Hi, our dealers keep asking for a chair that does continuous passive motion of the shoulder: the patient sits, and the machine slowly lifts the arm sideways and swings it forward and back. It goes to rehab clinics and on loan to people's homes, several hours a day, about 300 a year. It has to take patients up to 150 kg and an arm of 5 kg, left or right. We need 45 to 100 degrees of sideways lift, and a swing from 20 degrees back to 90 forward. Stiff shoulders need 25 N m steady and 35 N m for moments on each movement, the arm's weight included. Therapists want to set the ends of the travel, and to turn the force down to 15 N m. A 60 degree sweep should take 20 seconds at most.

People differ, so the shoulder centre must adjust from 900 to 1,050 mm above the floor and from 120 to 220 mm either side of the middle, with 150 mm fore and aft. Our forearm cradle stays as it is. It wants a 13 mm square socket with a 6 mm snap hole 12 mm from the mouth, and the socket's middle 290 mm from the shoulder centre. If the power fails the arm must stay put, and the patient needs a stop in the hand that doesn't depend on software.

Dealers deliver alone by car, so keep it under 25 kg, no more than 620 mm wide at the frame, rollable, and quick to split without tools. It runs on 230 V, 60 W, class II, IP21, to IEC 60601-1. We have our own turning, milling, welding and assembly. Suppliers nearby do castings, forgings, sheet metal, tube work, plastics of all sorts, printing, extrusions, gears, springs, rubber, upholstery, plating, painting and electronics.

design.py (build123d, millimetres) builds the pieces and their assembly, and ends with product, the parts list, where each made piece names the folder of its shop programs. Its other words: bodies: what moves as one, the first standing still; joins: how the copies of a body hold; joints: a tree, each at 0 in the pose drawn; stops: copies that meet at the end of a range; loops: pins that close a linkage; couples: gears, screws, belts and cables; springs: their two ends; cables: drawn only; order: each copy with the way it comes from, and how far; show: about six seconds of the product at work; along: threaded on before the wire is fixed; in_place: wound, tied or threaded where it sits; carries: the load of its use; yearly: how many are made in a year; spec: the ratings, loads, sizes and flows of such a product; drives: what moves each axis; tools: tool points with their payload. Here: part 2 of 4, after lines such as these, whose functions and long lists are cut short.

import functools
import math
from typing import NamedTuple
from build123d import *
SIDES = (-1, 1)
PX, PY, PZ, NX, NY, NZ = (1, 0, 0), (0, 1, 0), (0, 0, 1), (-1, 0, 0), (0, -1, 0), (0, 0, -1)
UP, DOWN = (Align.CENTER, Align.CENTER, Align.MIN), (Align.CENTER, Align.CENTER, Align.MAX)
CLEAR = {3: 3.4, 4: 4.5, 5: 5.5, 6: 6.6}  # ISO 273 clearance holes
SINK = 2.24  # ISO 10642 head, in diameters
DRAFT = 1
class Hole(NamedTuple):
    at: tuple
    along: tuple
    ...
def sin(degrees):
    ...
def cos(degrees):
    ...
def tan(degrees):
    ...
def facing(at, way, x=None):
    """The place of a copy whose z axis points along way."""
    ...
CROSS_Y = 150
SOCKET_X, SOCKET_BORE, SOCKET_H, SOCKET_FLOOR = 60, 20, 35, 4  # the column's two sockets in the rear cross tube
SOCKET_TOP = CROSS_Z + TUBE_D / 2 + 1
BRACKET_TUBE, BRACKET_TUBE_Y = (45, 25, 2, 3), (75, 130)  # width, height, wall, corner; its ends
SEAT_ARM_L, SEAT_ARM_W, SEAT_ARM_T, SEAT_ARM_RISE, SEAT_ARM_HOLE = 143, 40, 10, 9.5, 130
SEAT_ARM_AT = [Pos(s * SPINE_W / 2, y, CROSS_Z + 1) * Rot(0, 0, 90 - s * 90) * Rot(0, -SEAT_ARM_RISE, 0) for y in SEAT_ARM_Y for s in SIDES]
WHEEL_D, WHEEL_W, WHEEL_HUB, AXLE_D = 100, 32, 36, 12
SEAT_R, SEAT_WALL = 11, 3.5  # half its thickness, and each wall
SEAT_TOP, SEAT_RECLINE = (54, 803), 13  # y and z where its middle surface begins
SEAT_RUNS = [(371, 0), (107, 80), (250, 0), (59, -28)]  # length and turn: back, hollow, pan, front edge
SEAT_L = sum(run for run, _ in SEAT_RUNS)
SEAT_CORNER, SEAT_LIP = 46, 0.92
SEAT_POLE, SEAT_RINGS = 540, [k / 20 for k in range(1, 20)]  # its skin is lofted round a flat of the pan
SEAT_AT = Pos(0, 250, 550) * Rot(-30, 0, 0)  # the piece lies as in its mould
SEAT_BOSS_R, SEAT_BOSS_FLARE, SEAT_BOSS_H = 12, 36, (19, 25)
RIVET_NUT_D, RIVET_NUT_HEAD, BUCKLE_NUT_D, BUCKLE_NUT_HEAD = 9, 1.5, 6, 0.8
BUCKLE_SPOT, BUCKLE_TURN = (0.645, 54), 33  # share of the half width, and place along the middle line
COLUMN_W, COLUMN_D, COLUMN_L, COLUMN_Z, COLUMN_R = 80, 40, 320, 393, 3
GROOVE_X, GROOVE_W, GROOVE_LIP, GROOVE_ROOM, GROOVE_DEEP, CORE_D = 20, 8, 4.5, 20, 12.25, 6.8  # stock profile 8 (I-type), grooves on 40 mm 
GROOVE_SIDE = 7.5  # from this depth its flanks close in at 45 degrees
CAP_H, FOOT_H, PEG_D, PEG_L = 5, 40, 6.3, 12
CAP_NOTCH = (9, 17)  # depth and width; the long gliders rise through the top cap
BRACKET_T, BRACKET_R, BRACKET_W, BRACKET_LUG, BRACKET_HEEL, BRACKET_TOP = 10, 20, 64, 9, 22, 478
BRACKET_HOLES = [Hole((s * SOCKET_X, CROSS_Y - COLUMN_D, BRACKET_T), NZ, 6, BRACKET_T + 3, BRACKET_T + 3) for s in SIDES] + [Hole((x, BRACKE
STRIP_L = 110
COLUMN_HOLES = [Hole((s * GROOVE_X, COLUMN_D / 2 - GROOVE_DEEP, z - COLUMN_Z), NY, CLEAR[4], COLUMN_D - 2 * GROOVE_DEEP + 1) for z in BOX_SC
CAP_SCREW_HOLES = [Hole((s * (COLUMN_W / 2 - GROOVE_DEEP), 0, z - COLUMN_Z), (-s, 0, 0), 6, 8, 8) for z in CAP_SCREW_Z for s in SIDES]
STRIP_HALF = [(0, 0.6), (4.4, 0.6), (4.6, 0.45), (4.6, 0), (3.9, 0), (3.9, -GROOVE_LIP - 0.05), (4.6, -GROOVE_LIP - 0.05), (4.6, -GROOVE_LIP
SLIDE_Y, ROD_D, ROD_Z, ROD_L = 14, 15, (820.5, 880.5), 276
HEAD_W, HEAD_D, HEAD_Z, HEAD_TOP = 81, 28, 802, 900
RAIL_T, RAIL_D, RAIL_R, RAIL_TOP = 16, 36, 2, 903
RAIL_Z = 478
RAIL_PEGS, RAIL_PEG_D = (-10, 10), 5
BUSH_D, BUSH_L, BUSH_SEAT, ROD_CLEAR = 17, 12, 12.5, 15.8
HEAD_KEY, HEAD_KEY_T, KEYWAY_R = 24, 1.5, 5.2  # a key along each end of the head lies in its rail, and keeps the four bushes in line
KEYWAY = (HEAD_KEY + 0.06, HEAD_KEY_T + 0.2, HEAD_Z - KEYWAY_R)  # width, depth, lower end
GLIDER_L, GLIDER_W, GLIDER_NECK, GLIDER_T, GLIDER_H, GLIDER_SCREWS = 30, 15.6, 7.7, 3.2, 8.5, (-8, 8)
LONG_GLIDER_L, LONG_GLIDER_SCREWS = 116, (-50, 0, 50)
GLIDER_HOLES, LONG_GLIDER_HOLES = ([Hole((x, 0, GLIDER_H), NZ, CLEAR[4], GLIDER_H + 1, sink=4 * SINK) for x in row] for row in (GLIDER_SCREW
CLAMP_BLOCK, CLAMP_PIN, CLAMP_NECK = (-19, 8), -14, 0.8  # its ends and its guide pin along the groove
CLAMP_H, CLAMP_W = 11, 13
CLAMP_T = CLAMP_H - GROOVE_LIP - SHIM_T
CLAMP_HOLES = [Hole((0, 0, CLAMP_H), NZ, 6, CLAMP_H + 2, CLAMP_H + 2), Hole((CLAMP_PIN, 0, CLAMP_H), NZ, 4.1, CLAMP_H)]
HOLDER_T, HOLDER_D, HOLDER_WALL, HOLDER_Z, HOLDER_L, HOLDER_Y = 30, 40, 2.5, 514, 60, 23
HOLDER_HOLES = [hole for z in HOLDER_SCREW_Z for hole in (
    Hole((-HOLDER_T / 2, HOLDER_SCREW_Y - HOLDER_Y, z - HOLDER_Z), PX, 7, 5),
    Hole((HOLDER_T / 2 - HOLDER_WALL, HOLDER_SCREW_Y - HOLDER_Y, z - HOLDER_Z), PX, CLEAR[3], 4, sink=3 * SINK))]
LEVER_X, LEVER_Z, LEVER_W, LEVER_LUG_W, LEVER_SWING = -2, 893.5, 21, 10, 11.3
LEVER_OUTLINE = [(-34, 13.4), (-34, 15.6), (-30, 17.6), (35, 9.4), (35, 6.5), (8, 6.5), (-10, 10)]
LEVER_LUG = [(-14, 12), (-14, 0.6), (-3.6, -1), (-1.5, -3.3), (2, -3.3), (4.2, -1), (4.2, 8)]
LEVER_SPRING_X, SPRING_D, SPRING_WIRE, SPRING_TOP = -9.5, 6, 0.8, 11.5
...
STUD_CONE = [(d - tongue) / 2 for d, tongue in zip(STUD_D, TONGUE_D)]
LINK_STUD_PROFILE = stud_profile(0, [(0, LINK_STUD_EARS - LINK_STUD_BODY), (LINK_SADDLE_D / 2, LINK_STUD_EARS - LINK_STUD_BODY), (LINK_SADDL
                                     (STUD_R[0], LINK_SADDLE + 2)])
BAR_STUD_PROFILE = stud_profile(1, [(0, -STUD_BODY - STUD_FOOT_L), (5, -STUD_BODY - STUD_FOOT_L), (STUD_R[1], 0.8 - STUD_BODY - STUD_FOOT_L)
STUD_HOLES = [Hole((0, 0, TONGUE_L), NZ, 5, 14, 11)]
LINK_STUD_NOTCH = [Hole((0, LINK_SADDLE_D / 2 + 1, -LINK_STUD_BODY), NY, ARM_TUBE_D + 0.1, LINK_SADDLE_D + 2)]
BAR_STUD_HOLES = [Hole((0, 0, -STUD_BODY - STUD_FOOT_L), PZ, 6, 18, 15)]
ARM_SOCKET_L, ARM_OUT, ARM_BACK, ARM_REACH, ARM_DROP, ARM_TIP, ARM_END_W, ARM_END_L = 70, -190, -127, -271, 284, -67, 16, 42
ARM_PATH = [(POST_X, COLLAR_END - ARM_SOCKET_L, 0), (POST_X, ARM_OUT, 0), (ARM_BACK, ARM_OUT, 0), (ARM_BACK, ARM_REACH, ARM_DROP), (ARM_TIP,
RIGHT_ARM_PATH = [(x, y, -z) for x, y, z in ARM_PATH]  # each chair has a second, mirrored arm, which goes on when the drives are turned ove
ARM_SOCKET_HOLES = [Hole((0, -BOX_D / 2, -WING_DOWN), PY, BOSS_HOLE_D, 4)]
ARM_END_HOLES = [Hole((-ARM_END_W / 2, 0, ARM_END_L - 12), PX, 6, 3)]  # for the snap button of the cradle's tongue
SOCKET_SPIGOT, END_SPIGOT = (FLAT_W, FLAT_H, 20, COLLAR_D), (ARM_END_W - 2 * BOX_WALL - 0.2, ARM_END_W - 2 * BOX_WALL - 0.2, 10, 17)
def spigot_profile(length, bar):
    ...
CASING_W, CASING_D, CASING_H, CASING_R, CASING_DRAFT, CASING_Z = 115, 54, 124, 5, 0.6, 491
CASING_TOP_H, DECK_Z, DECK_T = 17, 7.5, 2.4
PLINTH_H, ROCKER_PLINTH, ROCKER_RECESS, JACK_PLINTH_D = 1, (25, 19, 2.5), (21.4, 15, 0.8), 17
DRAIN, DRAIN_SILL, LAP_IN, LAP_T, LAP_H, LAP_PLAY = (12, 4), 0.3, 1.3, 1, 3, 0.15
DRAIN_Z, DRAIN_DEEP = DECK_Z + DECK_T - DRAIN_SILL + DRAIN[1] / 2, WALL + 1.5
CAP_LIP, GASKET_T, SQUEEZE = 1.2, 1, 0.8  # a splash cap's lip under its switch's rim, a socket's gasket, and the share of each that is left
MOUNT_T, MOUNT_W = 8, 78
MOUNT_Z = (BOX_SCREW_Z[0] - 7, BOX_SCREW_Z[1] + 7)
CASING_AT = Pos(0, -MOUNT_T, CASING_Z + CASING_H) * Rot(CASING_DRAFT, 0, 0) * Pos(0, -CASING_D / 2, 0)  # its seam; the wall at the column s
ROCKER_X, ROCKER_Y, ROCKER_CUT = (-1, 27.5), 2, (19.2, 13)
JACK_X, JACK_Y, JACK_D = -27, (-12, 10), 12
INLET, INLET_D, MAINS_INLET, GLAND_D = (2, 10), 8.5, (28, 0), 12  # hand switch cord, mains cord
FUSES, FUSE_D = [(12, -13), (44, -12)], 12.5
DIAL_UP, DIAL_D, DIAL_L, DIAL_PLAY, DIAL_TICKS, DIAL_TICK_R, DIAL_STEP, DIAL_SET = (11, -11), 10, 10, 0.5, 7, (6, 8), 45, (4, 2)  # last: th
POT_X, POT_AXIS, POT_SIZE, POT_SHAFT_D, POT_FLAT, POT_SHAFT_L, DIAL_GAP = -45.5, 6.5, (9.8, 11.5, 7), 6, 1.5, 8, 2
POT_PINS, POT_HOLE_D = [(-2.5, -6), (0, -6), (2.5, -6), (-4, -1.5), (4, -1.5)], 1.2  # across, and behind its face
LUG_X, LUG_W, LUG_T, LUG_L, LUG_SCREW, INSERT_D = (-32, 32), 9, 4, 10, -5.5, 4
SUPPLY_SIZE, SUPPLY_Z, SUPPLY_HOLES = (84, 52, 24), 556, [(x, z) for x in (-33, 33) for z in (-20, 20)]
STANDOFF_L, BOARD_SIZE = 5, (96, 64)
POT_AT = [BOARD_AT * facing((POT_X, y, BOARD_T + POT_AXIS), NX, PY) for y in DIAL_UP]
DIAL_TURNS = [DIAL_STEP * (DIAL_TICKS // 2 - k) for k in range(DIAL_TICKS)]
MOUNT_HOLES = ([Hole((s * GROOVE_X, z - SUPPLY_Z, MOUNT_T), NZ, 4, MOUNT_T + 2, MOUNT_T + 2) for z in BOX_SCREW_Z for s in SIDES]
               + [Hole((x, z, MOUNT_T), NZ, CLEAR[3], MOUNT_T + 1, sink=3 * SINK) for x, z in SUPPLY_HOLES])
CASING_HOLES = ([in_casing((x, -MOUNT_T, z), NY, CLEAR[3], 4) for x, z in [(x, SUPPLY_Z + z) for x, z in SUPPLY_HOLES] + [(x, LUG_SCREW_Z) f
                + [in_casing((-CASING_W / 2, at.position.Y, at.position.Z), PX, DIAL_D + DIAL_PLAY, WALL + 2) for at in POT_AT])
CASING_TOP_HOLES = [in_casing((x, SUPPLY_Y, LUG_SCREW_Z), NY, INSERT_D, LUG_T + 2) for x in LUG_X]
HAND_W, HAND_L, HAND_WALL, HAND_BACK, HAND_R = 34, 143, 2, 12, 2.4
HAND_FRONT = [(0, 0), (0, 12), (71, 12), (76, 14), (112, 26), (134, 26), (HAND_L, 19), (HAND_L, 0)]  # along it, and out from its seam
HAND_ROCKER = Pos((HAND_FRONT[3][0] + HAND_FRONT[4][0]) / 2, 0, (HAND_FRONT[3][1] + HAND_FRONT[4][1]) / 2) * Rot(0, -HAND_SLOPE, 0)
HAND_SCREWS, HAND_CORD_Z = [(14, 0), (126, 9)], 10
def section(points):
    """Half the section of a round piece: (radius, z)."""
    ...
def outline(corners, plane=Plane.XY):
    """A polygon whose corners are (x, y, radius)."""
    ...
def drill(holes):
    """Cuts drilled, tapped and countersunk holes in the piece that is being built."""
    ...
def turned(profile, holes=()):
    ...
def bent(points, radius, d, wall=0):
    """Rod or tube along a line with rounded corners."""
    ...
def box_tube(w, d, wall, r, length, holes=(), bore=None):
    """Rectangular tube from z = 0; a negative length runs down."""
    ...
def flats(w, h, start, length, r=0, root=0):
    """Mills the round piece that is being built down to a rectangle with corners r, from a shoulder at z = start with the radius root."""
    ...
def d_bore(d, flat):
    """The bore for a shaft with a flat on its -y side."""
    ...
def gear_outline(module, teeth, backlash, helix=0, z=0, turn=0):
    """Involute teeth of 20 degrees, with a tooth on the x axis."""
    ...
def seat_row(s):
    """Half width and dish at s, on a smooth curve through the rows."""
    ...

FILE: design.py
def seat_middle(t, s):
    """The shell's middle surface: t from -1 to 1 across, s along the middle line."""
    (y, z), heading, left = SEAT_TOP, SEAT_RECLINE, s
    for k, (run, turn) in enumerate(SEAT_RUNS):
        part = left if k == len(SEAT_RUNS) - 1 else min(left, run)
        angle = turn * part / run
        chord = 2 * run / math.radians(turn) * sin(angle / 2) if turn else part
        y, z, heading, left = y + chord * sin(heading + angle / 2), z - chord * cos(heading + angle / 2), heading + angle, left - part
    width, dish = seat_row(s)
    g = min(abs(t) / SEAT_LIP, 1) ** 2.2
    rise = dish * g * g * (3 - 2 * g)
    return Vector(t * (width - SEAT_R), y + rise * cos(heading), z + rise * sin(heading))


def seat_normal(t, s):
    """Toward the sitter."""
    return (seat_middle(t + 0.01, s) - seat_middle(t - 0.01, s)).cross(seat_middle(t, s + 2) - seat_middle(t, s - 2)).normalized()


@functools.cache
def seat_edge():
    """Points (t, s) once round the shell."""
    ct, half = 0.3, []
    half += [((1 - ct) * k / 4, 0) for k in range(4)]
    half += [(1 - ct + ct * sin(a), SEAT_CORNER * (1 - cos(a))) for a in range(0, 90, 22)][:4]
    half += [(1, SEAT_CORNER + (SEAT_L - 2 * SEAT_CORNER) * k / 24) for k in range(24)]
    half += [(1 - ct + ct * cos(a), SEAT_L - SEAT_CORNER * (1 - sin(a))) for a in range(0, 90, 22)][:4]
    half += [((1 - ct) * (4 - k) / 4, SEAT_L) for k in range(5)]
    return half + [(-t, s) for t, s in half[-2:0:-1]]


@functools.cache
def seat_ring(share):
    """Points and normals of the middle surface, on its edge shrunk to that share."""
    spots = [(t * share, SEAT_POLE + (s - SEAT_POLE) * share) for t, s in seat_edge()]
    return [(seat_middle(*spot), seat_normal(*spot)) for spot in spots]


def seat_wire(points):
    edge = [p for p, _ in seat_ring(1)]
    run = [0.0]
    for a, b in zip(edge, edge[1:] + edge[:1]):
        run.append(run[-1] + (b - a).length)
    return Wire([Edge.make_spline([(SEAT_AT.inverse() * Pos(p)).position for p in points], periodic=True, parameters=run)])


def seat_pole(offset):
    """The small flat ring that closes a skin."""
    middle, normal = seat_middle(0, SEAT_POLE), seat_normal(0, SEAT_POLE)
    return [p - normal * ((p - middle).dot(normal) - offset) for p, _ in seat_ring(SEAT_RINGS[0])]


@functools.cache
def seat_body(r):
    """All that lies within r of the middle surface, with the four feet."""
    edge = seat_ring(1)
    outward = [(edge[(k + 1) % len(edge)][0] - edge[k - 1][0]).cross(n).normalized() for k, (_, n) in enumerate(edge)]
    skins = {side: [seat_pole(side * r)] + [[p + n * side * r for p, n in seat_ring(share)] for share in SEAT_RINGS[1:]] for side in SIDES}
    rim = [[p + n * r * cos(a) + out * r * sin(a) for (p, n), out in zip(edge, outward)] for a in range(0, 181, 30)]
    inset = SEAT_R - r
    with BuildPart() as body:
        faces = [Shell.make_loft([seat_wire(ring) for ring in rings]).face() for rings in (skins[1] + rim[:1], rim, skins[-1] + rim[-1:])]
        add(Solid(Shell(faces + [Face(seat_wire(skins[side][0])) for side in SIDES])))
        for k, arm in enumerate(SEAT_ARM_AT):
            height = SEAT_BOSS_H[k // 2] - inset
            foot = SEAT_BOSS_R + inset * (tan(SEAT_BOSS_FLARE) - 1 / cos(SEAT_BOSS_FLARE))
            add(SEAT_AT.inverse() * arm * Pos(SEAT_ARM_HOLE, 0, RIVET_NUT_HEAD + inset) * Solid.make_cone(foot, foot + height * tan(SEAT_BOSS_FLARE), height))
    return body.part


def buckle_place(side):
    """On the back of the shell: z points away from it."""
    spot = side * BUCKLE_SPOT[0], BUCKLE_SPOT[1]
    normal = seat_normal(*spot)
    return facing(seat_middle(*spot) - normal * SEAT_R, -normal, normal.cross(Vector(PZ))) * Rot(0, 0, side * BUCKLE_TURN)


SEAT_HOLES = [Hole(tuple((SEAT_AT.inverse() * at).position), tuple((SEAT_AT.inverse() * at).z_axis.direction), d, 6) for at, d in
              [(arm * Pos(SEAT_ARM_HOLE, 0, RIVET_NUT_HEAD), RIVET_NUT_D) for arm in SEAT_ARM_AT] + [(buckle_place(s) * Pos(0, 0, 0.5) * Rot(180, 0, 0), BUCKLE_NUT_D) for s in SIDES]]


def make_seat():
    with BuildPart() as seat:
        add(seat_body(SEAT_R))
        add(seat_body(SEAT_R - SEAT_WALL), mode=Mode.SUBTRACT)
        drill(SEAT_HOLES)
    return seat.part


def make_seat_foam():
    """Poured in through the holes of the feet, and drilled again for the rivet nuts."""
    with BuildPart() as foam:
        add(seat_body(SEAT_R - SEAT_WALL))
        drill([hole._replace(d=hole.d + 0.4, depth=RIVET_NUT_L + 1) for hole in SEAT_HOLES])
    return foam.part


# ================================================================ column
def column_section():
    half = [(GROOVE_W / 2, 1, 0), (GROOVE_W / 2, -GROOVE_LIP, 0), (GROOVE_ROOM / 2, -GROOVE_LIP, 0.5), (GROOVE_ROOM / 2, -GROOVE_SIDE, 1),
            (GROOVE_ROOM / 2 + GROOVE_SIDE - GROOVE_DEEP, -GROOVE_DEEP, 1)]
    groove = outline(half + [(-x, y, r) for x, y, r in half[::-1]])
    with BuildSketch(mode=Mode.PRIVATE) as profile:
        RectangleRounded(COLUMN_W, COLUMN_D, COLUMN_R)
        with Locations(*[Location((x, s * COLUMN_D / 2), 90 - s * 90) for x in (-GROOVE_X, GROOVE_X) for s in SIDES], *[Location((s * COLUMN_W / 2, 0), -s * 90) for s in SIDES]):
            add(groove, mode=Mode.SUBTRACT)
        with Locations(*[(s * GROOVE_X, 0) for s in SIDES]):
            Circle(CORE_D / 2, mode=Mode.SUBTRACT)
        RectangleRounded(13, COLUMN_D - 7, 2, mode=Mode.SUBTRACT)
        RectangleRounded(26, 11, 3, mode=Mode.SUBTRACT)
        with GridLocations(COLUMN_W - 10, COLUMN_D - 10, 2, 2):
            RectangleRounded(4.5, 4.5, 1, mode=Mode.SUBTRACT)
    return profile.sketch


def make_column():
    with BuildPart() as column:
        extrude(column_section(), amount=COLUMN_L)
        drill(COLUMN_HOLES + CAP_SCREW_HOLES)
    return column.part


STRIP_OUTLINE = STRIP_HALF[1:-1] + [(-x, y) for x, y in STRIP_HALF[-2:0:-1]]


def make_groove_strip():
    with BuildPart() as strip:
        with BuildSketch():
            Polygon(*STRIP_OUTLINE, align=None)
        extrude(amount=STRIP_L, dir=PZ)
    return strip.part


def end_cap(w, d, r, height, edge, pegs, peg_d, peg_l, wall=0):
    """Stands on z = 0; its pegs stand in the holes of the piece below."""
    with BuildPart() as cap:
        with BuildSketch():
            RectangleRounded(w, d, r)
        extrude(amount=height)
        fillet(cap.edges().group_by(Axis.Z)[-1], edge)
        if wall:
            with BuildSketch():
                RectangleRounded(w - 2 * wall, d - 2 * wall, 1)
                with Locations(*pegs):
                    Circle(peg_d / 2 + 1, mode=Mode.SUBTRACT)
                    Rectangle(wall * 0.6, d, mode=Mode.SUBTRACT)
            extrude(amount=height - wall, mode=Mode.SUBTRACT)
        with Locations(*pegs):
            Cylinder(peg_d / 2, peg_l, align=DOWN)
        chamfer(cap.edges().group_by(Axis.Z)[0], 0.7)
    return cap.part


def make_top_cap():
    with BuildPart() as cap:
        add(end_cap(COLUMN_W, COLUMN_D, COLUMN_R, CAP_H, 2.5, [(s * GROOVE_X, 0) for s in SIDES], PEG_D, PEG_L))
        with Locations(*[(s * COLUMN_W / 2, 0) for s in SIDES]):
            Box(2 * CAP_NOTCH[0], CAP_NOTCH[1], CAP_H, align=UP, mode=Mode.SUBTRACT)
    return cap.part


def make_foot_cap():
    return end_cap(COLUMN_W, COLUMN_D, COLUMN_R, FOOT_H, 2, [(s * GROOVE_X, 0) for s in SIDES], PEG_D, PEG_L, WALL)


def make_rail_cap():
    return end_cap(RAIL_T, RAIL_D, 2.5, CAP_H, 2.2, [(0, y) for y in RAIL_PEGS], RAIL_PEG_D - 0.4, 7)


def bracket_foot(start):
    """The bracket's level part from y = start, with the column's face on y = 0; between its lugs it is cut back, clear of the seat's hollow."""
    y = CROSS_Y - COLUMN_D
    half = [(BRACKET_W / 2, start, 0), (BRACKET_W / 2, y - BRACKET_HEEL, 10), (SOCKET_X + 16, y - BRACKET_HEEL, 18), (SOCKET_X + 16, y + BRACKET_LUG, BRACKET_LUG),
            (SOCKET_X - 12, y + BRACKET_LUG, BRACKET_LUG), (BRACKET_W / 2, y, 10)]
    return half + [(-x, y, r) for x, y, r in half[::-1]]


def make_bracket():
    outer = BRACKET_R + BRACKET_T
    with BuildPart() as bracket:
        extrude(outline(bracket_foot(outer)), amount=BRACKET_T, dir=PZ)
        with BuildSketch(Plane.YZ):
            with Locations((outer, outer)):
                Circle(outer)
                Circle(BRACKET_R, mode=Mode.SUBTRACT)
            Rectangle(outer, outer, align=(Align.MIN, Align.MIN), mode=Mode.INTERSECT)
            with Locations((0, outer)):
                Rectangle(BRACKET_T, BRACKET_TOP - SOCKET_TOP - outer, align=(Align.MIN, Align.MIN))
        extrude(amount=BRACKET_W / 2, both=True)
        fillet(bracket.edges().filter_by(Axis.Y).group_by(Axis.Z)[-1], 5)
        drill(BRACKET_HOLES)
    return bracket.part


def make_bracket_sleeve():
    return box_tube(*BRACKET_TUBE, BRACKET_TUBE_Y[1] - BRACKET_TUBE_Y[0])


# ================================================================ carriage and cross slide
def rail(side):
    with BuildPart() as bar:
        with BuildSketch():
            RectangleRounded(RAIL_T, RAIL_D, RAIL_R)
        extrude(amount=RAIL_TOP - RAIL_Z)
        with BuildSketch(Plane.YZ.offset(-side * RAIL_T / 2)):
            with Locations((0, KEYWAY[2] - RAIL_Z)):
                RectangleRounded(KEYWAY[0], 2 * (RAIL_TOP - KEYWAY[2]), KEYWAY_R, align=(Align.CENTER, Align.MIN))
        extrude(amount=side * KEYWAY[1], mode=Mode.SUBTRACT)
        with Locations(*[facing((side * RAIL_T / 2, 0, z - RAIL_Z), (-side, 0, 0)) for z in ROD_Z]):
            Cylinder(BUSH_D / 2, BUSH_SEAT, align=UP, mode=Mode.SUBTRACT)
            Cone(BUSH_D / 2 + 0.5, BUSH_D / 2, 0.5, align=UP, mode=Mode.SUBTRACT)
        drill(rail_holes(side))
    return bar.part


def make_left_rail():
    return rail(-1)


def make_right_rail():
    return rail(1)


def groove_block(ends, neck, head, holes, top=GLIDER_H, width=GLIDER_W):
    """A T that runs in the column's groove; z = 0 is the rail's inner face."""
    with BuildPart() as block:
        with Locations((sum(ends) / 2, 0, top)):
            Box(ends[1] - ends[0], GLIDER_NECK, top - neck, align=DOWN)
            Box(ends[1] - ends[0], width, head, align=DOWN)
        drill(holes)
    return block.part


def make_glider():
    return groove_block((-GLIDER_L / 2, GLIDER_L / 2), 0, GLIDER_T, GLIDER_HOLES)


def make_long_glider():
    return groove_block((-LONG_GLIDER_L / 2, LONG_GLIDER_L / 2), 0, GLIDER_T, LONG_GLIDER_HOLES)


def make_clamp_block():
    return groove_block(CLAMP_BLOCK, CLAMP_NECK, CLAMP_T, CLAMP_HOLES, CLAMP_H, CLAMP_W)

def make_head():
    start, end, width, floor = LEVER_POCKET
    with BuildPart() as head:
        Box(HEAD_W, HEAD_D, HEAD_TOP - HEAD_Z, align=DOWN)
        chamfer(head.edges().filter_by(Axis.X).group_by(Axis.Z)[-1], HEAD_EDGE)
        Box(2 * HEAD_END, HEAD_KEY, HEAD_TOP - HEAD_Z, align=DOWN)
        with BuildSketch():
            with Locations((LEVER_X + (start + end) / 2, 0)):
                RectangleRounded(end - start, width, LEVER_POCKET_R)
        extrude(amount=floor - HEAD_TOP, mode=Mode.SUBTRACT)
        drill(HEAD_HOLES)
    return head.part


def make_lever():
    """Its pivot is the y axis."""
    with BuildPart() as lever:
        with BuildSketch(Plane.XZ):
            Polygon(*LEVER_OUTLINE, align=None)
        extrude(amount=LEVER_W / 2, both=True)
        with BuildSketch():
            with Locations(((LEVER_OUTLINE[0][0] + LEVER_OUTLINE[3][0]) / 2, 0)):
                RectangleRounded(LEVER_OUTLINE[3][0] - LEVER_OUTLINE[0][0], LEVER_W, 4)
        extrude(amount=20, mode=Mode.INTERSECT)
        with BuildSketch(Plane.XZ):
            Polygon(*LEVER_LUG, align=None)
        extrude(amount=LEVER_LUG_W / 2, both=True)
        Cylinder(PIVOT_D / 2 + 0.15, LEVER_W, rotation=(90, 0, 0), mode=Mode.SUBTRACT)
        with Locations((LEVER_SPRING_X, 0, SPRING_TOP)):
            Cylinder(SPRING_D / 2 + 0.7, 15, align=DOWN, mode=Mode.SUBTRACT)
        with BuildSketch(Plane.XY.offset(PLUNGER_Z - LEVER_Z)):
            with Locations((sum(KEYHOLE) / 2, 0)):
                SlotCenterToCenter(KEYHOLE[1] - KEYHOLE[0], PLUNGER_D + 0.6)
        extrude(amount=5, mode=Mode.SUBTRACT)
        with BuildSketch(Plane.XY.offset(PLUNGER_Z - LEVER_Z)):
            with Locations((sum(KEYHOLE) / 2, 0)):
                SlotCenterToCenter(KEYHOLE[1] - KEYHOLE[0], PLUNGER_NECK + 0.5)
            with Locations((KEYHOLE[0], 0)):
                Circle(PLUNGER_D / 2 + 0.3)
        extrude(amount=-LEVER_WEB, mode=Mode.SUBTRACT)
    return lever.part


def make_detent_pin():
    return turned(PLUNGER_PROFILE)


SPRING_L = LEVER_Z + SPRING_TOP - LEVER_POCKET[3]
SPRING_FREE = 20


def make_lever_spring():
    with BuildPart() as spring:
        Cylinder(SPRING_D / 2, SPRING_L, align=UP)
        Cylinder(SPRING_D / 2 - SPRING_WIRE, SPRING_L, align=UP, mode=Mode.SUBTRACT)
    return spring.part


def make_holder():
    return box_tube(HOLDER_T, HOLDER_D, HOLDER_WALL, 3, HOLDER_L, HOLDER_HOLES)


def make_lower_rod():
    with BuildPart() as rod:
        revolve(section(ROD_PROFILE), Axis.Z)
        for side, start in zip(SIDES, (0, ROD_L)):
            flats(ROD_PEG, ROD_PEG, start, side * ROD_PEG_L, root=ROD_ROOT)
        drill(ROD_HOLES)
    return rod.part


def make_upper_rod():
    with BuildPart() as rod:
        add(make_lower_rod())
        drill(ROD_DETENTS)
        with Locations(*[(0, ROD_D / 2, h.at[2]) for h in ROD_DETENTS]):
            Box(ROD_D, 2 * ROD_TICK[1], ROD_TICK[0], mode=Mode.SUBTRACT)
    return rod.part


def make_rod_washer():
    return turned(ROD_WASHER_PROFILE)


def make_socket_bar():
    w, d, wall, r = BOX_TUBE
    with BuildPart() as bar:
        with BuildSketch():
            RectangleRounded(w, d, r)
        extrude(amount=BAR_Z - BAR_TOP)
        with BuildSketch(Plane.YZ):
            with Locations(*[(0, z - BAR_TOP) for z in ROD_Z]):
                RectangleRounded(ROD_SQUARE, ROD_SQUARE, ROD_CORNER)
        extrude(amount=w, both=True, mode=Mode.SUBTRACT)
        chamfer([edge for face in bar.faces().filter_by(Plane.YZ) for hole in face.inner_wires() for edge in hole.edges()], ROD_ROOT)
        with BuildSketch():
            RectangleRounded(w - 2 * wall, d - 2 * wall, SOCKET_CORNER)
        extrude(amount=-SOCKET_DEEP, mode=Mode.SUBTRACT)
        with BuildSketch():
            RectangleRounded(w - 2 * wall, d - 2 * wall, r - wall)
        extrude(amount=-SOCKET_SQUARE, mode=Mode.SUBTRACT)
        drill(SOCKET_BAR_HOLES)
    return bar.part


def make_screw_boss():
    return turned(BOSS_PROFILE, BOSS_HOLES)


def handle(side):
    with BuildPart() as rod:
        add(bent(handle_path(side), HANDLE_R, HANDLE_D))
        split(bisect_by=Plane(origin=(0, HANDLE_REACH, 0), z_dir=(0, cos(HANDLE_RISE), sin(HANDLE_RISE))), keep=Keep.BOTTOM)
        chamfer(rod.faces().filter_by(Plane.YZ).edges(), 0.8)
    return rod.part


def make_left_handle():
    return handle(-1)


def make_right_handle():
    return handle(1)


GRIP_BORE = HANDLE_D + 0.2
GRIP_HALF = [(GRIP_D / 2, GRIP_L / 2 - GRIP_TAPER), (GRIP_END_D / 2 + 0.1, GRIP_L / 2 - 1), (GRIP_END_D / 2 - 0.9, GRIP_L / 2)]
GRIP_BULGE = 0.7  # of the arc over each taper


def make_grip():
    with BuildPart() as grip:
        with BuildSketch(Plane.XZ):
            with BuildLine():
                Line((GRIP_BORE / 2, 0), (GRIP_D / 2, 0))
                Line((GRIP_D / 2, 0), GRIP_HALF[0])
                SagittaArc(GRIP_HALF[0], GRIP_HALF[1], -GRIP_BULGE)
                Polyline(*GRIP_HALF[1:], (GRIP_BORE / 2, GRIP_L / 2), (GRIP_BORE / 2, 0))
            make_face()
            mirror(about=Plane.XZ)
        revolve(axis=Axis.Z)
    return grip.part


# ================================================================ drive
def bulge(inset, top):
    """The leg's round side over the motor, up to y = top."""
    height, r = BULGE_HALF - inset, BULGE_R - inset
    lean = height * tan(DRAFT)
    with BuildPart() as leg:
        extrude(outline([(inset - BULGE_W, 0, 0), (-inset, 0, 0), (-inset - lean, height, r), (inset - BULGE_W + lean, height, r)], Plane.XZ), amount=-DRIVE_END, dir=NY)
        for side, y in zip(SIDES, (DRIVE_END + inset, top - inset)):
            split(bisect_by=Plane(origin=(0, y, 0), z_dir=(0, side * cos(DRAFT), sin(DRAFT))), keep=Keep.BOTTOM)
        ends = leg.faces().sort_by(Axis.Y)
        fillet([e for face in (ends[0], ends[-1]) for e in face.edges() if e.center().Z > 0.1], DRIVE_EDGE + 0.5 - inset)
    return leg.part


@functools.cache
def cover_body(inset, side):
    """One half of the drive's skin, or with an inset the room inside it."""
    round_, tight, middle = DRIVE_CORNER - inset, 4.2 - inset, -BULGE_W / 2
    with BuildPart() as half:
        extrude(outline([(DRIVE_OUT + inset, DRIVE_TOP - inset, round_), (DRIVE_OUT + inset, DRIVE_END + inset, round_), (middle, DRIVE_END + inset, tight),
                         (middle, DRIVE_STEP + inset, 2), (DRIVE_IN - inset, DRIVE_STEP + inset, tight), (DRIVE_IN - inset, DRIVE_TOP - inset, round_)]), amount=DRIVE_HALF - inset, taper=DRAFT)
        fillet(half.faces().sort_by(Axis.Z)[-1].edges(), DRIVE_EDGE - inset)
        add(bulge(inset, DRIVE_STEP + 1))
        with BuildPart():  # the neck between leg and head
            add(bulge(inset, DRIVE_STEP + 15))
            with Locations((0, DRIVE_STEP - 10, 0)):
                Box(200, 40, DRIVE_HALF - inset, align=(Align.CENTER, Align.MIN, Align.MIN), mode=Mode.INTERSECT)
    return half.part if side > 0 else mirror(half.part, Plane.XY, mode=Mode.PRIVATE)


SCALE_Y = (FADER_AT[0][0] + FADER_AT[1][0]) / 2
TICK_Y = [[SCALE_Y + FADER_TRAVEL * ((a - low) / (high - low) - 0.5) for a in range(low, high + 1, TICK_STEP)] for low, high in (ABDUCTION_RANGE, ANTEVERSION_RANGE)]  # the potentiometers' travel
LEG_BOSS_R, LEG_HEAD_R, LEG_SEAT = 3.1, 3, 2.5


def cover(side, ticks=()):
    floor, way = side * (DRIVE_HALF - WALL), (0, 0, -side)
    with BuildPart() as shell:
        add(cover_body(0, side))
        add(cover_body(WALL, side), mode=Mode.SUBTRACT)
        screws = COVER_SCREWS if side > 0 else KNOB_SIDE_SCREWS
        with BuildSketch(Plane.XY.offset(floor)):  # pads that bear on the gear case
            with Locations(*screws):
                Circle(3.6)
        extrude(amount=abs(floor) - CASE_HALF, dir=way)
        with BuildSketch(Plane.XY.offset(floor)):  # card slots of the limit board
            with Locations(*[(LIMIT_X - BOARD_T / 2, y + s * 0.7) for s, y in zip(SIDES, LIMIT_Y)]):
                Rectangle(BOARD_T + 3.2, 4.4)
            with Locations((LIMIT_X - BOARD_T / 2, sum(LIMIT_Y) / 2)):
                Rectangle(BOARD_T + 3.2, 8)
                Rectangle(BOARD_T + 0.2, LIMIT_Y[1] - LIMIT_Y[0] + 0.4, mode=Mode.SUBTRACT)
        extrude(amount=2.6, dir=way)
        root = LEG_BOSS_R if side > 0 else LEG_HEAD_R + 1.3
        with Locations(facing((*LEG_SCREW, 0), (0, 0, side))):  # a screw closes the end of the leg
            Cone(root, root + 0.3, abs(floor) + 0.5, align=UP)
            if side > 0:
                Cone(1.2, 1.1, 9, align=UP, mode=Mode.SUBTRACT)
            else:
                Cylinder(CLEAR[3] / 2, 2 * LEG_SEAT, mode=Mode.SUBTRACT)
                with Locations((0, 0, LEG_SEAT)):
                    Cone(LEG_HEAD_R, LEG_HEAD_R + 0.3, DRIVE_HALF, align=UP, mode=Mode.SUBTRACT)
        Cylinder(SHAFT_HOLE_D / 2, 2 * DRIVE_HALF, mode=Mode.SUBTRACT)
        drill([Hole((x, y, side * DRIVE_HALF), way, CLEAR[3], 3.2, sink=3 * SINK) for x, y in screws])
        with Locations(facing((POST_X, DRIVE_STEP + WALL + 0.5, 0), NY)):
            Cylinder(COLLAR_D / 2 + 0.3, 4, align=UP, mode=Mode.SUBTRACT)
        with Locations(facing((CORD_X, DRIVE_END, 0), PY)):
            Cylinder(CORD_HOLE_D / 2, 2 * WALL + 1, mode=Mode.SUBTRACT)
        with Locations((DRIVE_OUT, sum(SLOT_Y) / 2, 0)):
            Box(2 * WALL + 1, SLOT_Y[1] - SLOT_Y[0], SLOT_W, mode=Mode.SUBTRACT)
        if ticks:
            with BuildSketch(Plane(origin=(DRIVE_OUT + TICK_DEEP, 0, 0), x_dir=PY, z_dir=(cos(DRAFT), 0, sin(DRAFT)))):
                for k, y in enumerate(ticks):
                    with Locations((y, -SLOT_W / 2 - 1)):
                        Rectangle(TICK_W, TICK_L[k % 2], align=(Align.CENTER, Align.MAX))
            extrude(amount=-1, mode=Mode.SUBTRACT)
    return shell.part


def make_link_side_cover():
    return cover(1)


def make_abduction_cover():
    return cover(-1, TICK_Y[0])


def make_knob_side_cover():
    return cover(-1, TICK_Y[1])


def make_gear_case():
    x0, y0, x1, y1, notch_floor = LEAD_NOTCH
    with BuildPart() as case:
        extrude(outline(CASE_OUTLINE, Plane.XY.offset(-CASE_HALF)), amount=CASE_HALF + CASE_TOP, dir=PZ)
        revolve(section([(0, -CASE_HALF), (BEARING_SEAT / 2, -CASE_HALF), (BEARING_SEAT / 2, -WHEEL_FLOOR - 0.5), (BEARING_SEAT / 2 + 0.5, -WHEEL_FLOOR),
                         (WHEEL_ROOM_D / 2, -WHEEL_FLOOR), (WHEEL_ROOM_D / 2, CASE_TOP), (0, CASE_TOP)]), Axis.Z, mode=Mode.SUBTRACT)
        with Locations((SENSOR_X, 0, SENSOR_Z + SENSOR_WEB)):
            Cylinder(SENSOR_ROOM_D / 2, 2 * CASE_HALF, align=UP, mode=Mode.SUBTRACT)
        with Locations((SENSOR_X, 0, SENSOR_Z)):
            Cylinder(SENSOR_D / 2 + 0.5, CASE_HALF, align=DOWN, mode=Mode.SUBTRACT)
        with Locations(((x0 + x1) / 2, 0, notch_floor)):
            Box(x1 - x0, y1 - y0, CASE_HALF, align=DOWN, mode=Mode.SUBTRACT)
        with Locations(facing((WORM_X, CASE_IN, 0), NY)):
            Cylinder(PLUG_D / 2, PLUG_L + 1.5 * PLUG_PITCH, align=UP, mode=Mode.SUBTRACT)
            Cylinder(WORM_ROOM_D / 2, CASE_IN + THRUST_END, align=UP, mode=Mode.SUBTRACT)
            Cylinder(WORM_BUSH_D / 2, CASE_IN - CASE_END, align=UP, mode=Mode.SUBTRACT)
        with Locations(facing((WORM_X, CASE_END, 0), PY)):
            Cylinder(PLATE_SPIGOT_D / 2, COUPLING_BAY, align=UP, mode=Mode.SUBTRACT)
        with BuildSketch(Plane.XZ.offset(-CASE_END)):
            with Locations((POST_X, 0)):
                RectangleRounded(*POST_SEAT)
        extrude(amount=-POST_SPIGOT - 0.5, mode=Mode.SUBTRACT)
        drill(CASE_HOLES)
    return case.part


LID_SPIGOT_D, STOP_NOTCH = WHEEL_ROOM_D - 0.06, STOP_D + 0.1


def make_case_lid():
    with BuildPart() as lid:
        revolve(section([(0, BEARING_Z), (LID_SPIGOT_D / 2 - 0.5, BEARING_Z), (LID_SPIGOT_D / 2, BEARING_Z + 0.5), (LID_SPIGOT_D / 2, CASE_TOP), (0, CASE_TOP)]), Axis.Z)
        with BuildSketch():  # room for the worm, and notches that hold the ends of the stop pins
            with Locations((LID_FLAT, 0)):
                Rectangle(10, LID_SPIGOT_D, align=(Align.MAX, Align.CENTER))
            with Locations(*[Rot(0, 0, a) * Pos(STOP_R + 2.5, 0) for angles in STOP_ANGLES for a in angles]):
                SlotCenterToCenter(5, STOP_NOTCH)
        extrude(amount=CASE_TOP, mode=Mode.SUBTRACT)
        extrude(outline(CASE_OUTLINE, Plane.XY.offset(CASE_TOP)), amount=LID_T, dir=PZ)
        revolve(section([(0, BEARING_Z), (BEARING_SEAT / 2 + 0.5, BEARING_Z), (BEARING_SEAT / 2, BEARING_Z + 0.5), (BEARING_SEAT / 2, CASE_HALF), (0, CASE_HALF)]), Axis.Z, mode=Mode.SUBTRACT)
        drill(LID_HOLES)
    return lid.part


def make_worm():
    """Right-handed; a groove lies on +x at z = 0."""
    spread = (WORM_TIP + 0.3 - WORM_ROOT) * tan(20)
    groove = Face(Wire.make_polygon([(WORM_ROOT, 0, -WORM_GAP / 2), (WORM_TIP + 0.3, 0, -WORM_GAP / 2 - spread), (WORM_TIP + 0.3, 0, WORM_GAP / 2 + spread), (WORM_ROOT, 0, WORM_GAP / 2)]))
    turn = Solid.sweep(groove, Edge.make_helix(WORM_LEAD, WORM_LEAD, WORM_ROOT), is_frenet=True)
    with BuildPart() as worm:
        revolve(section(WORM_PROFILE), Axis.Z)
        for k in range(-3, 3):
            add(Pos(0, 0, k * WORM_LEAD) * turn, mode=Mode.SUBTRACT, clean=False)
        for side in SIDES:
            revolve(section([(r, side * (WORM_HALF + z)) for r, z in ((RELIEF_D / 2, 0), (JOURNAL_D, 0), (JOURNAL_D, RELIEF_W), (RELIEF_D / 2, RELIEF_W))]), Axis.Z, mode=Mode.SUBTRACT, clean=False)
        with Locations((0, -WORM_FLAT_R, WORM_FLAT)):
            Box(10, 2, WORM_FLAT - WORM_END, align=(Align.CENTER, Align.MAX, Align.MAX), mode=Mode.SUBTRACT)
    return worm.part


def wheel_gap(z):
    """The section at height z of the tooth gap on +x: all that the worm's thread sweeps, with backlash and tip clearance, as the pair turns."""
    tip = WORM_TIP + MODULE / 4
    root = -WORM_X - math.sqrt(tip ** 2 - z ** 2)

    def half_thread(r):
        into = r - tip + ROOT_FILLET
        if into > ROOT_FILLET * sin(20):
            return half_thread(tip - ROOT_FILLET) - ROOT_FILLET / cos(20) + math.sqrt(max(ROOT_FILLET ** 2 - into ** 2, 0))
        return WORM_LEAD / 4 + BACKLASH / 2 + (WORM_D / 2 - r) * tan(20)

    def flank(radius, side):
        angles = []
        for k in range(200):
            r = tip - (tip - max(WORM_ROOT, abs(z))) * k / 200
            x = -WORM_X - math.sqrt(r ** 2 - z ** 2)
            y = WORM_LEAD * math.asin(z / r) / math.tau + side * half_thread(r)
            if x <= radius:
                angles += [math.atan2(at, x) - (at - y) / WHEEL_PITCH_R for s in SIDES for at in [s * math.sqrt(radius ** 2 - x ** 2)]]
        a = side * max(side * angle for angle in angles)
        return Vector(radius * math.cos(a), radius * math.sin(a), z)

    right, left = ([flank(root + 0.01 + (WHEEL_R + 0.3 - root) * (k / 7) ** 1.5, side) for k in range(8)] for side in SIDES)
    return Wire([Edge.make_spline(right, parameters=list(range(8))), Edge.make_line(right[-1], left[-1]), Edge.make_spline(left[::-1], parameters=list(range(8))), Edge.make_line(left[0], right[0])])


WHEEL_GAP_TURNS = [360 / WHEEL_TEETH * (k - WHEEL_GAPS // 2) for k in range(WHEEL_GAPS)]


def wheel_back():
    """What is milled away behind the toothed sector."""
    with BuildSketch(mode=Mode.PRIVATE) as back:
        Polygon((0, 0), *[(3 * WHEEL_R * cos(a), 3 * WHEEL_R * sin(a)) for a in (SECTOR_HALF, 180, -SECTOR_HALF)], align=None)
        Circle(WHEEL_BACK_R, mode=Mode.SUBTRACT)
        fillet(back.vertices().filter_by(lambda v: math.hypot(v.X, v.Y) < WHEEL_R), WHEEL_CORNER)
    return back.sketch


def make_worm_wheel():
    """The middle of its toothed sector lies on +x."""
    gap = Solid.make_loft([wheel_gap((WHEEL_FACE + 0.4) * (k / 8 - 0.5)) for k in range(9)])
    with BuildPart() as wheel:
        Cylinder(WHEEL_R, WHEEL_FACE)
        Torus(-WORM_X, THROAT_R, rotation=(0, 0, 180), mode=Mode.SUBTRACT)
        extrude(wheel_back(), amount=WHEEL_FACE, both=True, mode=Mode.SUBTRACT)
        for turn in WHEEL_GAP_TURNS:
            add(Rot(0, 0, turn) * gap, mode=Mode.SUBTRACT)
        with BuildSketch():
            RegularPolygon(WHEEL_HEX / 2, 6, major_radius=False)
        extrude(amount=WHEEL_FACE, both=True, mode=Mode.SUBTRACT)
    return wheel.part


def output_shaft(k):
    with BuildPart() as hollow:
        revolve(section(SHAFT_PROFILES[k]), Axis.Z)
        with BuildSketch():
            Circle(SHAFT_COLLAR)
            RegularPolygon(SHAFT_HEX / 2, 6, major_radius=False, rotation=HEX_TURN, mode=Mode.SUBTRACT)
        extrude(amount=WHEEL_FACE, both=True, mode=Mode.SUBTRACT)
        for side in SIDES:
            revolve(section([(r, side * (WHEEL_FACE / 2 + z)) for r, z in ((SHAFT_RELIEF_D / 2, 0), (SHAFT_D, 0), (SHAFT_D, RELIEF_W), (SHAFT_RELIEF_D / 2, RELIEF_W))]), Axis.Z, mode=Mode.SUBTRACT)
        with BuildSketch():
            RectangleRounded(*SHAFT_SQUARES[k])
        extrude(amount=SHAFT_HALF, both=True, mode=Mode.SUBTRACT)
    return hollow.part


def make_abduction_shaft():
    return output_shaft(0)


def make_output_shaft():
    return output_shaft(1)


def make_worm_plug():
    return turned(PLUG_PROFILE, PLUG_HOLES)


def make_coupling():
    with BuildPart() as coupling:
        revolve(section(COUPLING_PROFILE), Axis.Z)
        extrude(d_bore(MOTOR_SHAFT_D, WORM_FLAT_R), amount=COUPLING_L, mode=Mode.SUBTRACT)
    return coupling.part


def make_sensor_gear():
    twist = math.degrees(SENSOR_FACE * tan(LEAD_ANGLE) / SENSOR_PITCH_R)
    teeth = gear_outline(MODULE, SENSOR_TEETH, BACKLASH, LEAD_ANGLE, -SENSOR_FACE / 2, -twist / 2)
    with BuildPart() as gear:
        add(Solid.extrude_linear_with_rotation(teeth, (0, 0, 0), (0, 0, SENSOR_FACE), twist))
        revolve(section([(min(r, SENSOR_HUB / 2), z) for r, z in SENSOR_GEAR_PROFILE if (r, z) != (SENSOR_HUB / 2, SENSOR_FACE / 2)]), Axis.Z)
        extrude(d_bore(SENSOR_SHAFT_D, SENSOR_FLAT), amount=SENSOR_FACE + SENSOR_HUB_L, both=True, mode=Mode.SUBTRACT)
    return gear.part


def make_motor_plate():
    """The motor's face lies on z = 0; the spigot stands in the gear case, in line with the worm."""
    with BuildPart() as plate:
        extrude(outline(PLATE_OUTLINE), amount=PLATE_T, dir=PZ)
        Cylinder(PLATE_SPIGOT_D / 2 - 0.02, PLATE_T + PLATE_SPIGOT_L, align=UP)
        chamfer(plate.edges().group_by(Axis.Z)[-1], 0.5)
        Cylinder(PLATE_BORE / 2, PLATE_T + PLATE_SPIGOT_L, align=UP, mode=Mode.SUBTRACT)
        Cylinder(PILOT_SEAT[0] / 2, PILOT_SEAT[1], align=UP, mode=Mode.SUBTRACT)
        drill(PLATE_HOLES)
    return plate.part

def make_post():
    """Its collar rests on z = 0."""
    (x0, z0), (x1, z1) = POST_SLANT
    with BuildPart() as post:
        revolve(section(POST_PROFILE), Axis.Z)
        flats(FLAT_W, FLAT_H, 0, -POST_L)
        flats(FLAT_W, FLAT_H, -POST_SQUARE, -POST_L, SOCKET_CORNER)
        flats(POST_SEAT[0] + POST_TIGHT, POST_SEAT[1] + POST_TIGHT, COLLAR_L, POST_SPIGOT, POST_SEAT[2])
        with BuildSketch(Plane.XZ):
            Polygon((x0, COLLAR_L + z0), (x1, COLLAR_L + z1), (x0, COLLAR_L + z1), align=None)
        extrude(amount=COLLAR_D, both=True, mode=Mode.SUBTRACT)
        drill(POST_HOLES)
    return post.part


def make_knob_sleeve():
    return turned(KNOB_SLEEVE_PROFILE)


FADER_TOP = LIMIT_X - BOARD_T - FADER_H
SLIDER_OUT, SLIDER_IN = FADER_TOP - DRIVE_OUT + 0.4, FADER_TOP - DRIVE_OUT - WALL - 0.6


def limit_slider(side):
    """Over the top of its potentiometer at z = 0; the lever stands at y = 5, and the pointer on that side, at the end that faces the other slider."""
    x, y = SLIDER_L / 2, side * SLIDER_W / 2
    with BuildPart() as slider:
        with BuildSketch(Plane.XY.offset(SLIDER_OUT)):
            Polygon(*[(-x, -y), (x, -y), (x, y + side * POINTER), (x - 1.2, y + side * POINTER), (x - POINTER - 1, y), (-x, y)][::side], align=None)
        extrude(amount=SLIDER_H)
        chamfer(slider.edges().group_by(Axis.Z)[-1], 0.4)
        with Locations((0, 0, SLIDER_OUT)):
            Box(SLIDER_L, SLOT_W - 0.6, SLIDER_OUT - SLIDER_IN + 1, align=DOWN)
        with Locations((0, (FADER_AT[1][1] + 2.5 - 1.2) / 2, SLIDER_IN)):
            Box(SLIDER_L, FADER_AT[1][1] + 2.5 + 1.2, 7, align=DOWN)
        with Locations((0, FADER_AT[1][1], 0)):
            Box(4.3, 1.5, FADER_LEVER - 1, align=UP, mode=Mode.SUBTRACT)
    return slider.part


def make_limit_slider():
    return limit_slider(1)


def make_upper_slider():
    return limit_slider(-1)


def fader_pins(k):
    """On the limit board: x along the drive's leg, y across it."""
    return [(FADER_AT[k][0] + x, -FADER_AT[k][1] + y) for x, y in FADER_PINS]


def make_limit_board():
    with BuildPart() as board:
        with Locations((sum(LIMIT_Y) / 2, 0)):
            Box(LIMIT_Y[1] - LIMIT_Y[0], LIMIT_W, BOARD_T, align=UP)
        with Locations(*fader_pins(0), *fader_pins(1)):
            Cylinder(FADER_HOLE_D / 2, 2 * BOARD_T, mode=Mode.SUBTRACT)
    return board.part


# ================================================================ link, bar and arm
def make_link_tube():
    with BuildPart() as tube:
        add(bent(LINK_PATH, LINK_R, ARM_TUBE_D, LINK_WALL))
        split(bisect_by=Plane.XY.offset(LINK_TOP), keep=Keep.BOTTOM)
    return tube.part


def make_link_sleeve():
    return box_tube(SLEEVE_W, SLEEVE_W, SLEEVE_STOCK, 2, SLEEVE_Y[1] - SLEEVE_Y[0], LINK_SLEEVE_HOLES, SLEEVE_BORE)


def stud(k, profile, holes, foot=0):
    with BuildPart() as pin:
        revolve(section(profile), Axis.Z)
        flats(STUD_SQUARE[k], STUD_SQUARE[k], STUD_CONE[k], TONGUE_L, root=STUD_ROOT)
        if foot:
            flats(foot, foot, -STUD_BODY, -STUD_FOOT_L, POCKET_CORNER, FOOT_ROOT)
        drill(holes)
    return pin.part


def make_link_stud():
    return stud(0, LINK_STUD_PROFILE, STUD_HOLES + LINK_STUD_NOTCH)


def make_bar_stud():
    return stud(1, BAR_STUD_PROFILE, STUD_HOLES + BAR_STUD_HOLES, FOOT_FIT)


BAR_EDGE, BAR_TICK = 1, (1, 0.25, 3, 6.5)  # width, depth, and from where to where across the bar


def make_bar():
    width, depth, low, high = BAR_TICK
    with BuildPart() as bar:
        with Locations((0, sum(STUD_Y) / 2, 0)):
            Box(BAR_W, STUD_Y[1] - STUD_Y[0] + 2 * BAR_PAST, BAR_H)
        chamfer(bar.edges().filter_by(Axis.Y), BAR_EDGE)
        with BuildSketch(Plane.YZ.offset(BAR_W / 2)):
            with Locations(*[(y, (low + high) / 2 - width / 2) for y in BAR_TICKS]):
                SlotCenterToCenter(high - low, width, rotation=90)
        extrude(amount=-depth, mode=Mode.SUBTRACT)
        with BuildSketch(Plane.XY.offset(BAR_H / 2)):
            with Locations(*[(0, y) for y in STUD_Y]):
                RectangleRounded(STUD_FOOT, STUD_FOOT, POCKET_CORNER)
        extrude(amount=-BAR_POCKET, mode=Mode.SUBTRACT)
        chamfer([edge for pocket in bar.faces().sort_by(Axis.Z)[-1].inner_wires() for edge in pocket.edges()], FOOT_ROOT)
        drill(BAR_HOLES)
    return bar.part


def make_arm_socket():
    return box_tube(*BOX_TUBE, -ARM_SOCKET_L, ARM_SOCKET_HOLES)


def make_arm_tube():
    return bent(ARM_PATH, ARM_R, ARM_TUBE_D, ARM_TUBE_WALL)


def make_right_arm_tube():
    """Of the exchange arm for the right shoulder, which takes the same sockets, spigots and boss."""
    return bent(RIGHT_ARM_PATH, ARM_R, ARM_TUBE_D, ARM_TUBE_WALL)


def make_arm_end():
    """The forearm cradle plugs in here."""
    return box_tube(ARM_END_W, ARM_END_W, BOX_WALL, 2, ARM_END_L, ARM_END_HOLES)


def spigot(w, h, length, bar):
    """Its pin stands on z = 0."""
    with BuildPart() as plug:
        revolve(section(spigot_profile(length, bar)), Axis.Z)
        flats(w, h, 0, -length)
    return plug.part


def make_socket_spigot():
    return spigot(*SOCKET_SPIGOT)


def make_end_spigot():
    return spigot(*END_SPIGOT)


# ================================================================ control box and hand switch
def casing_body(inset):
    with BuildPart() as body:
        with BuildSketch():
            RectangleRounded(CASING_W - 2 * inset, CASING_D - 2 * inset, CASING_R - inset)
        extrude(amount=inset - CASING_H, taper=CASING_DRAFT)
        fillet(body.edges().group_by(Axis.Z)[0], 3.2 - inset)
    return body.part


def casing_rim(*insets):
    """The seam's outline moved in by the first inset, less what lies within the second."""
    with BuildSketch(mode=Mode.PRIVATE) as rim:
        for inset, mode in zip(insets, (Mode.ADD, Mode.SUBTRACT)):
            RectangleRounded(CASING_W - 2 * inset, CASING_D - 2 * inset, CASING_R - inset, mode=mode)
    return rim.sketch


def dial_place(k):
    """On the casing's left side: z points out of it, and x up."""
    _, y, z = (CASING_AT.inverse() * POT_AT[k]).position
    return facing((-CASING_W / 2 - z * tan(CASING_DRAFT), y, z), (-cos(CASING_DRAFT), 0, -sin(CASING_DRAFT)), (-sin(CASING_DRAFT), 0, cos(CASING_DRAFT)))


def casing_cup():
    """As moulded."""
    with BuildPart() as casing:
        add(casing_body(0))
        add(casing_body(WALL), mode=Mode.SUBTRACT)
        extrude(casing_rim(LAP_IN, LAP_IN + LAP_T), amount=LAP_H)
        floor = [(INLET, INLET_D), (MAINS_INLET, GLAND_D + 0.3), *[(at, FUSE_D) for at in FUSES]]
        drill([Hole((x, -y, -CASING_H), PZ, d, WALL + 1) for (x, y), d in floor])
        with BuildSketch(dial_place(0), dial_place(1)):
            with Locations(*[Rot(0, 0, turn) * Pos(sum(DIAL_TICK_R) / 2, 0) for turn in DIAL_TURNS]):
                Rectangle(DIAL_TICK_R[1] - DIAL_TICK_R[0], TICK_W)
        extrude(amount=TICK_DEEP, both=True, mode=Mode.SUBTRACT)
    return casing.part


def make_casing():
    with BuildPart() as casing:
        add(casing_cup())
        drill(CASING_HOLES)
    return casing.part


def casing_deck():
    """As moulded."""
    inner_w, inner_d = CASING_W - 2 * WALL, CASING_D - 2 * WALL
    with BuildPart() as top:
        with BuildSketch():
            RectangleRounded(CASING_W, CASING_D, CASING_R)
        extrude(amount=CASING_TOP_H, taper=DRAFT)
        with BuildSketch():
            RectangleRounded(inner_w, inner_d, CASING_R - WALL)
        extrude(amount=DECK_Z, taper=DRAFT, mode=Mode.SUBTRACT)
        with BuildSketch(Plane.XY.offset(CASING_TOP_H)):
            RectangleRounded(inner_w, inner_d, CASING_R - WALL)
        extrude(amount=DECK_Z + DECK_T - CASING_TOP_H, taper=2, mode=Mode.SUBTRACT)
        fillet(top.faces().sort_by(Axis.Z)[-1].edges(), 0.7)
        extrude(casing_rim(LAP_IN - LAP_PLAY), amount=LAP_H + LAP_PLAY, mode=Mode.SUBTRACT)
        for side, thick in ((1, LUG_T), (-1, 2)):  # lugs reach into the casing; screws hold the pair at the column
            with BuildSketch(Plane.XY.offset(DECK_Z)):
                with Locations(*[(x, side * (inner_d - thick + 1) / 2) for x in LUG_X]):
                    Rectangle(LUG_W, thick + 1)
            extrude(amount=-DECK_Z - (LUG_L if side > 0 else 3), taper=CASING_DRAFT)
        add(casing_cup(), mode=Mode.SUBTRACT)
        extrude(casing_rim(LAP_IN - LAP_PLAY, WALL), amount=LAP_H + LAP_PLAY, mode=Mode.SUBTRACT)
        rockers, jacks = [(x, ROCKER_Y) for x in ROCKER_X], [(JACK_X, y) for y in JACK_Y]
        with BuildSketch(Plane.XY.offset(DECK_Z + DECK_T)):
            with Locations(*rockers):
                RectangleRounded(*ROCKER_PLINTH)
            with Locations(*jacks):
                Circle(JACK_PLINTH_D / 2)
        extrude(amount=PLINTH_H)
        with BuildSketch(Plane.XY.offset(DECK_Z)):  # plinth and lip together are as thick as the switches' wedges grip
            with Locations(*rockers):
                RectangleRounded(*ROCKER_RECESS)
        extrude(amount=PLINTH_H + SQUEEZE * CAP_LIP, mode=Mode.SUBTRACT)
        with BuildSketch(Plane.XY.offset(DECK_Z)):
            with Locations(*rockers):
                Rectangle(*ROCKER_CUT)
            with Locations(*jacks):
                Circle(JACK_D / 2 + 0.1)
        extrude(amount=DECK_T + PLINTH_H, mode=Mode.SUBTRACT)
    return top.part


def make_casing_top():
    with BuildPart() as top:
        add(casing_deck())
        with BuildSketch(*[facing((s * CASING_W / 2, 0, DRAIN_Z), (-s, 0, 0), PY) for s in SIDES]):
            SlotOverall(*DRAIN)
        extrude(amount=DRAIN_DEEP, mode=Mode.SUBTRACT)
        drill(CASING_TOP_HOLES)
    return top.part


def make_mounting_plate():
    with BuildPart() as plate:
        with BuildSketch():
            with Locations((0, sum(MOUNT_Z) / 2 - SUPPLY_Z)):
                RectangleRounded(MOUNT_W, MOUNT_Z[1] - MOUNT_Z[0], 4)
        extrude(amount=MOUNT_T)
        drill(MOUNT_HOLES)
    return plate.part


def pot_pins(k):
    """On the control board."""
    return [(POT_X - back, DIAL_UP[k] + across) for across, back in POT_PINS]


def make_control_board():
    with BuildPart() as board:
        Box(*BOARD_SIZE, BOARD_T, align=UP)
        with Locations(*SUPPLY_HOLES):
            Cylinder(1.6, 2 * BOARD_T, mode=Mode.SUBTRACT)
        with Locations(*pot_pins(0), *pot_pins(1)):
            Cylinder(POT_HOLE_D / 2, 2 * BOARD_T, mode=Mode.SUBTRACT)
    return board.part


def hand_half(points):
    """One shell of the hand switch, open at z = 0."""
    with BuildPart() as shell:
        with BuildSketch(Plane.XZ):
            Polygon(*points, align=None)
        extrude(amount=HAND_W / 2, both=True)
        offset(amount=-HAND_WALL, openings=shell.faces().filter_by(lambda f: abs(f.center().Z) < 0.01), kind=Kind.INTERSECTION)
        outside = [e for e in shell.edges() if abs(abs(e.center().Y) - HAND_W / 2) < 0.01 and abs(e.center().Z) > 0.01]
        fillet(outside, HAND_R)
    return shell.part


def make_hand_switch_front():
    with BuildPart() as front:
        add(hand_half(HAND_FRONT))
        for (x, y), height in zip(HAND_SCREWS, (HAND_FRONT[1][1], HAND_FRONT[4][1])):
            with Locations((x, y)):
                Cylinder(3.2, height - 1, align=UP)
                Cylinder(1.15, 8.5, align=UP, mode=Mode.SUBTRACT)
        with Locations(HAND_ROCKER):
            Box(*ROCKER_CUT, 2 * HAND_WALL + 2, mode=Mode.SUBTRACT)
        with Locations(facing((HAND_L, 0, HAND_CORD_Z), NX)):
            Cylinder(CORD_HOLE_D / 2, 2 * HAND_WALL + 1, mode=Mode.SUBTRACT)
    return front.part


def make_hand_switch_back():
    with BuildPart() as back:
        add(hand_half([(0, 0), (0, 3 - HAND_BACK), (3, -HAND_BACK), (HAND_L - 3, -HAND_BACK), (HAND_L, 3 - HAND_BACK), (HAND_L, 0)]))
        with Locations(*HAND_SCREWS):
            Cylinder(4.6, HAND_BACK - 1, align=DOWN)
            Cylinder(CLEAR[3] / 2, HAND_BACK, align=DOWN, mode=Mode.SUBTRACT)
            with Locations((0, 0, -LEG_SEAT)):
                Cylinder(LEG_HEAD_R, HAND_BACK, align=DOWN, mode=Mode.SUBTRACT)
    return back.part


# ================================================================ bought parts, to their sizes
KEY = {3: 2, 4: 2.5, 5: 3, 6: 4}  # hexagon keys


def screw(d, length, head, key):
    """Head: (radius, z) from the shank up to the top."""
    top = head[-1][1]
    with BuildPart() as bolt:
        revolve(section([(0, -length), (0.4 * d, -length), (d / 2, 0.1 * d - length), *head, (0, top)]), Axis.Z)
        with BuildSketch(Plane.XY.offset(top)):
            RegularPolygon(key / 2, 6, major_radius=False)
        extrude(amount=-0.4 * d, mode=Mode.SUBTRACT)
    return bolt.part


def make_countersunk(d, length):
    return screw(d, length, [(d / 2, d * (1 - SINK) / 2), (d * SINK / 2, 0)], KEY[d])


def make_button_screw(d, length):
    r, h = {3: 2.85, 4: 3.8, 6: 5.25}[d], 0.55 * d
    return screw(d, length, [(d / 2, 0), (r, 0), (r, 0.15 * h), (0.9 * r, 0.4 * h), (0.68 * r, 0.78 * h), (0.45 * r, h)], KEY[d])


def make_cap_screw(d, length):
    r = 0.75 * d + 0.5
    return screw(d, length, [(d / 2, 0), (r, 0), (r, 0.9 * d), (0.9 * r, d)], d - 1)


def make_set_screw(d, length):
    return screw(d, length, [(d / 2, 0)], d / 2)


def make_tapping_screw(d, length):
    r, h = 0.95 * d, 0.83 * d
    with BuildPart() as bolt:
        revolve(section([(0, -length), (0.1 * d, -length), (d / 2, 0.8 * d - length), (d / 2, 0), (r, 0), (r, 0.58 * h), (0.65 * r, h), (0, h)]), Axis.Z)
        with Locations(Pos(0, 0, h), Pos(0, 0, h) * Rot(0, 0, 90)):
            Box(r, 0.2 * d, 1.2 * h, mode=Mode.SUBTRACT)
    return bolt.part


def make_dowel(d, length):
    return turned([(0, 0), (d / 2 - 0.4, 0), (d / 2, 0.4), (d / 2, length - 0.4), (d / 2 - 0.4, length), (0, length)])


def make_ring(bore, d, length):
    """A washer, a bush, a spring pin or a bearing's ring."""
    return turned([(bore / 2, 0), (d / 2, 0), (d / 2, length), (bore / 2, length)])


def make_insert():
    return turned([(1.5, 0), (INSERT_D / 2, 0), (INSERT_D / 2, -LUG_T), (1.5, -LUG_T)])


def make_panel_nut(d, flats, height):
    with BuildPart() as nut:
        with BuildSketch():
            RegularPolygon(flats / 2, 6, major_radius=False)
            Circle(d / 2, mode=Mode.SUBTRACT)
        extrude(amount=height)
    return nut.part


WHEEL_RIM, WHEEL_BOSS, WHEEL_WALL, WHEEL_RIBS, WASHER_T = 74, 28, 3.5, 6, 1.6


def make_wheel_centre():
    inside = WHEEL_RIM / 2 - WHEEL_WALL
    with BuildPart() as centre:
        with Locations((0, 0, WHEEL_HUB / 2)):
            Cylinder(WHEEL_RIM / 2, WHEEL_W)
            Cylinder(inside, WHEEL_W, mode=Mode.SUBTRACT)
            Cylinder(inside + 0.1, WHEEL_WALL)
            with PolarLocations((inside + WHEEL_BOSS / 2) / 2, WHEEL_RIBS):
                Box(inside - WHEEL_BOSS / 2 + 2, 3, WHEEL_W - 8)
            Cylinder(WHEEL_BOSS / 2, WHEEL_HUB)
            Cylinder(AXLE_D / 2, WHEEL_HUB, mode=Mode.SUBTRACT)
    return centre.part
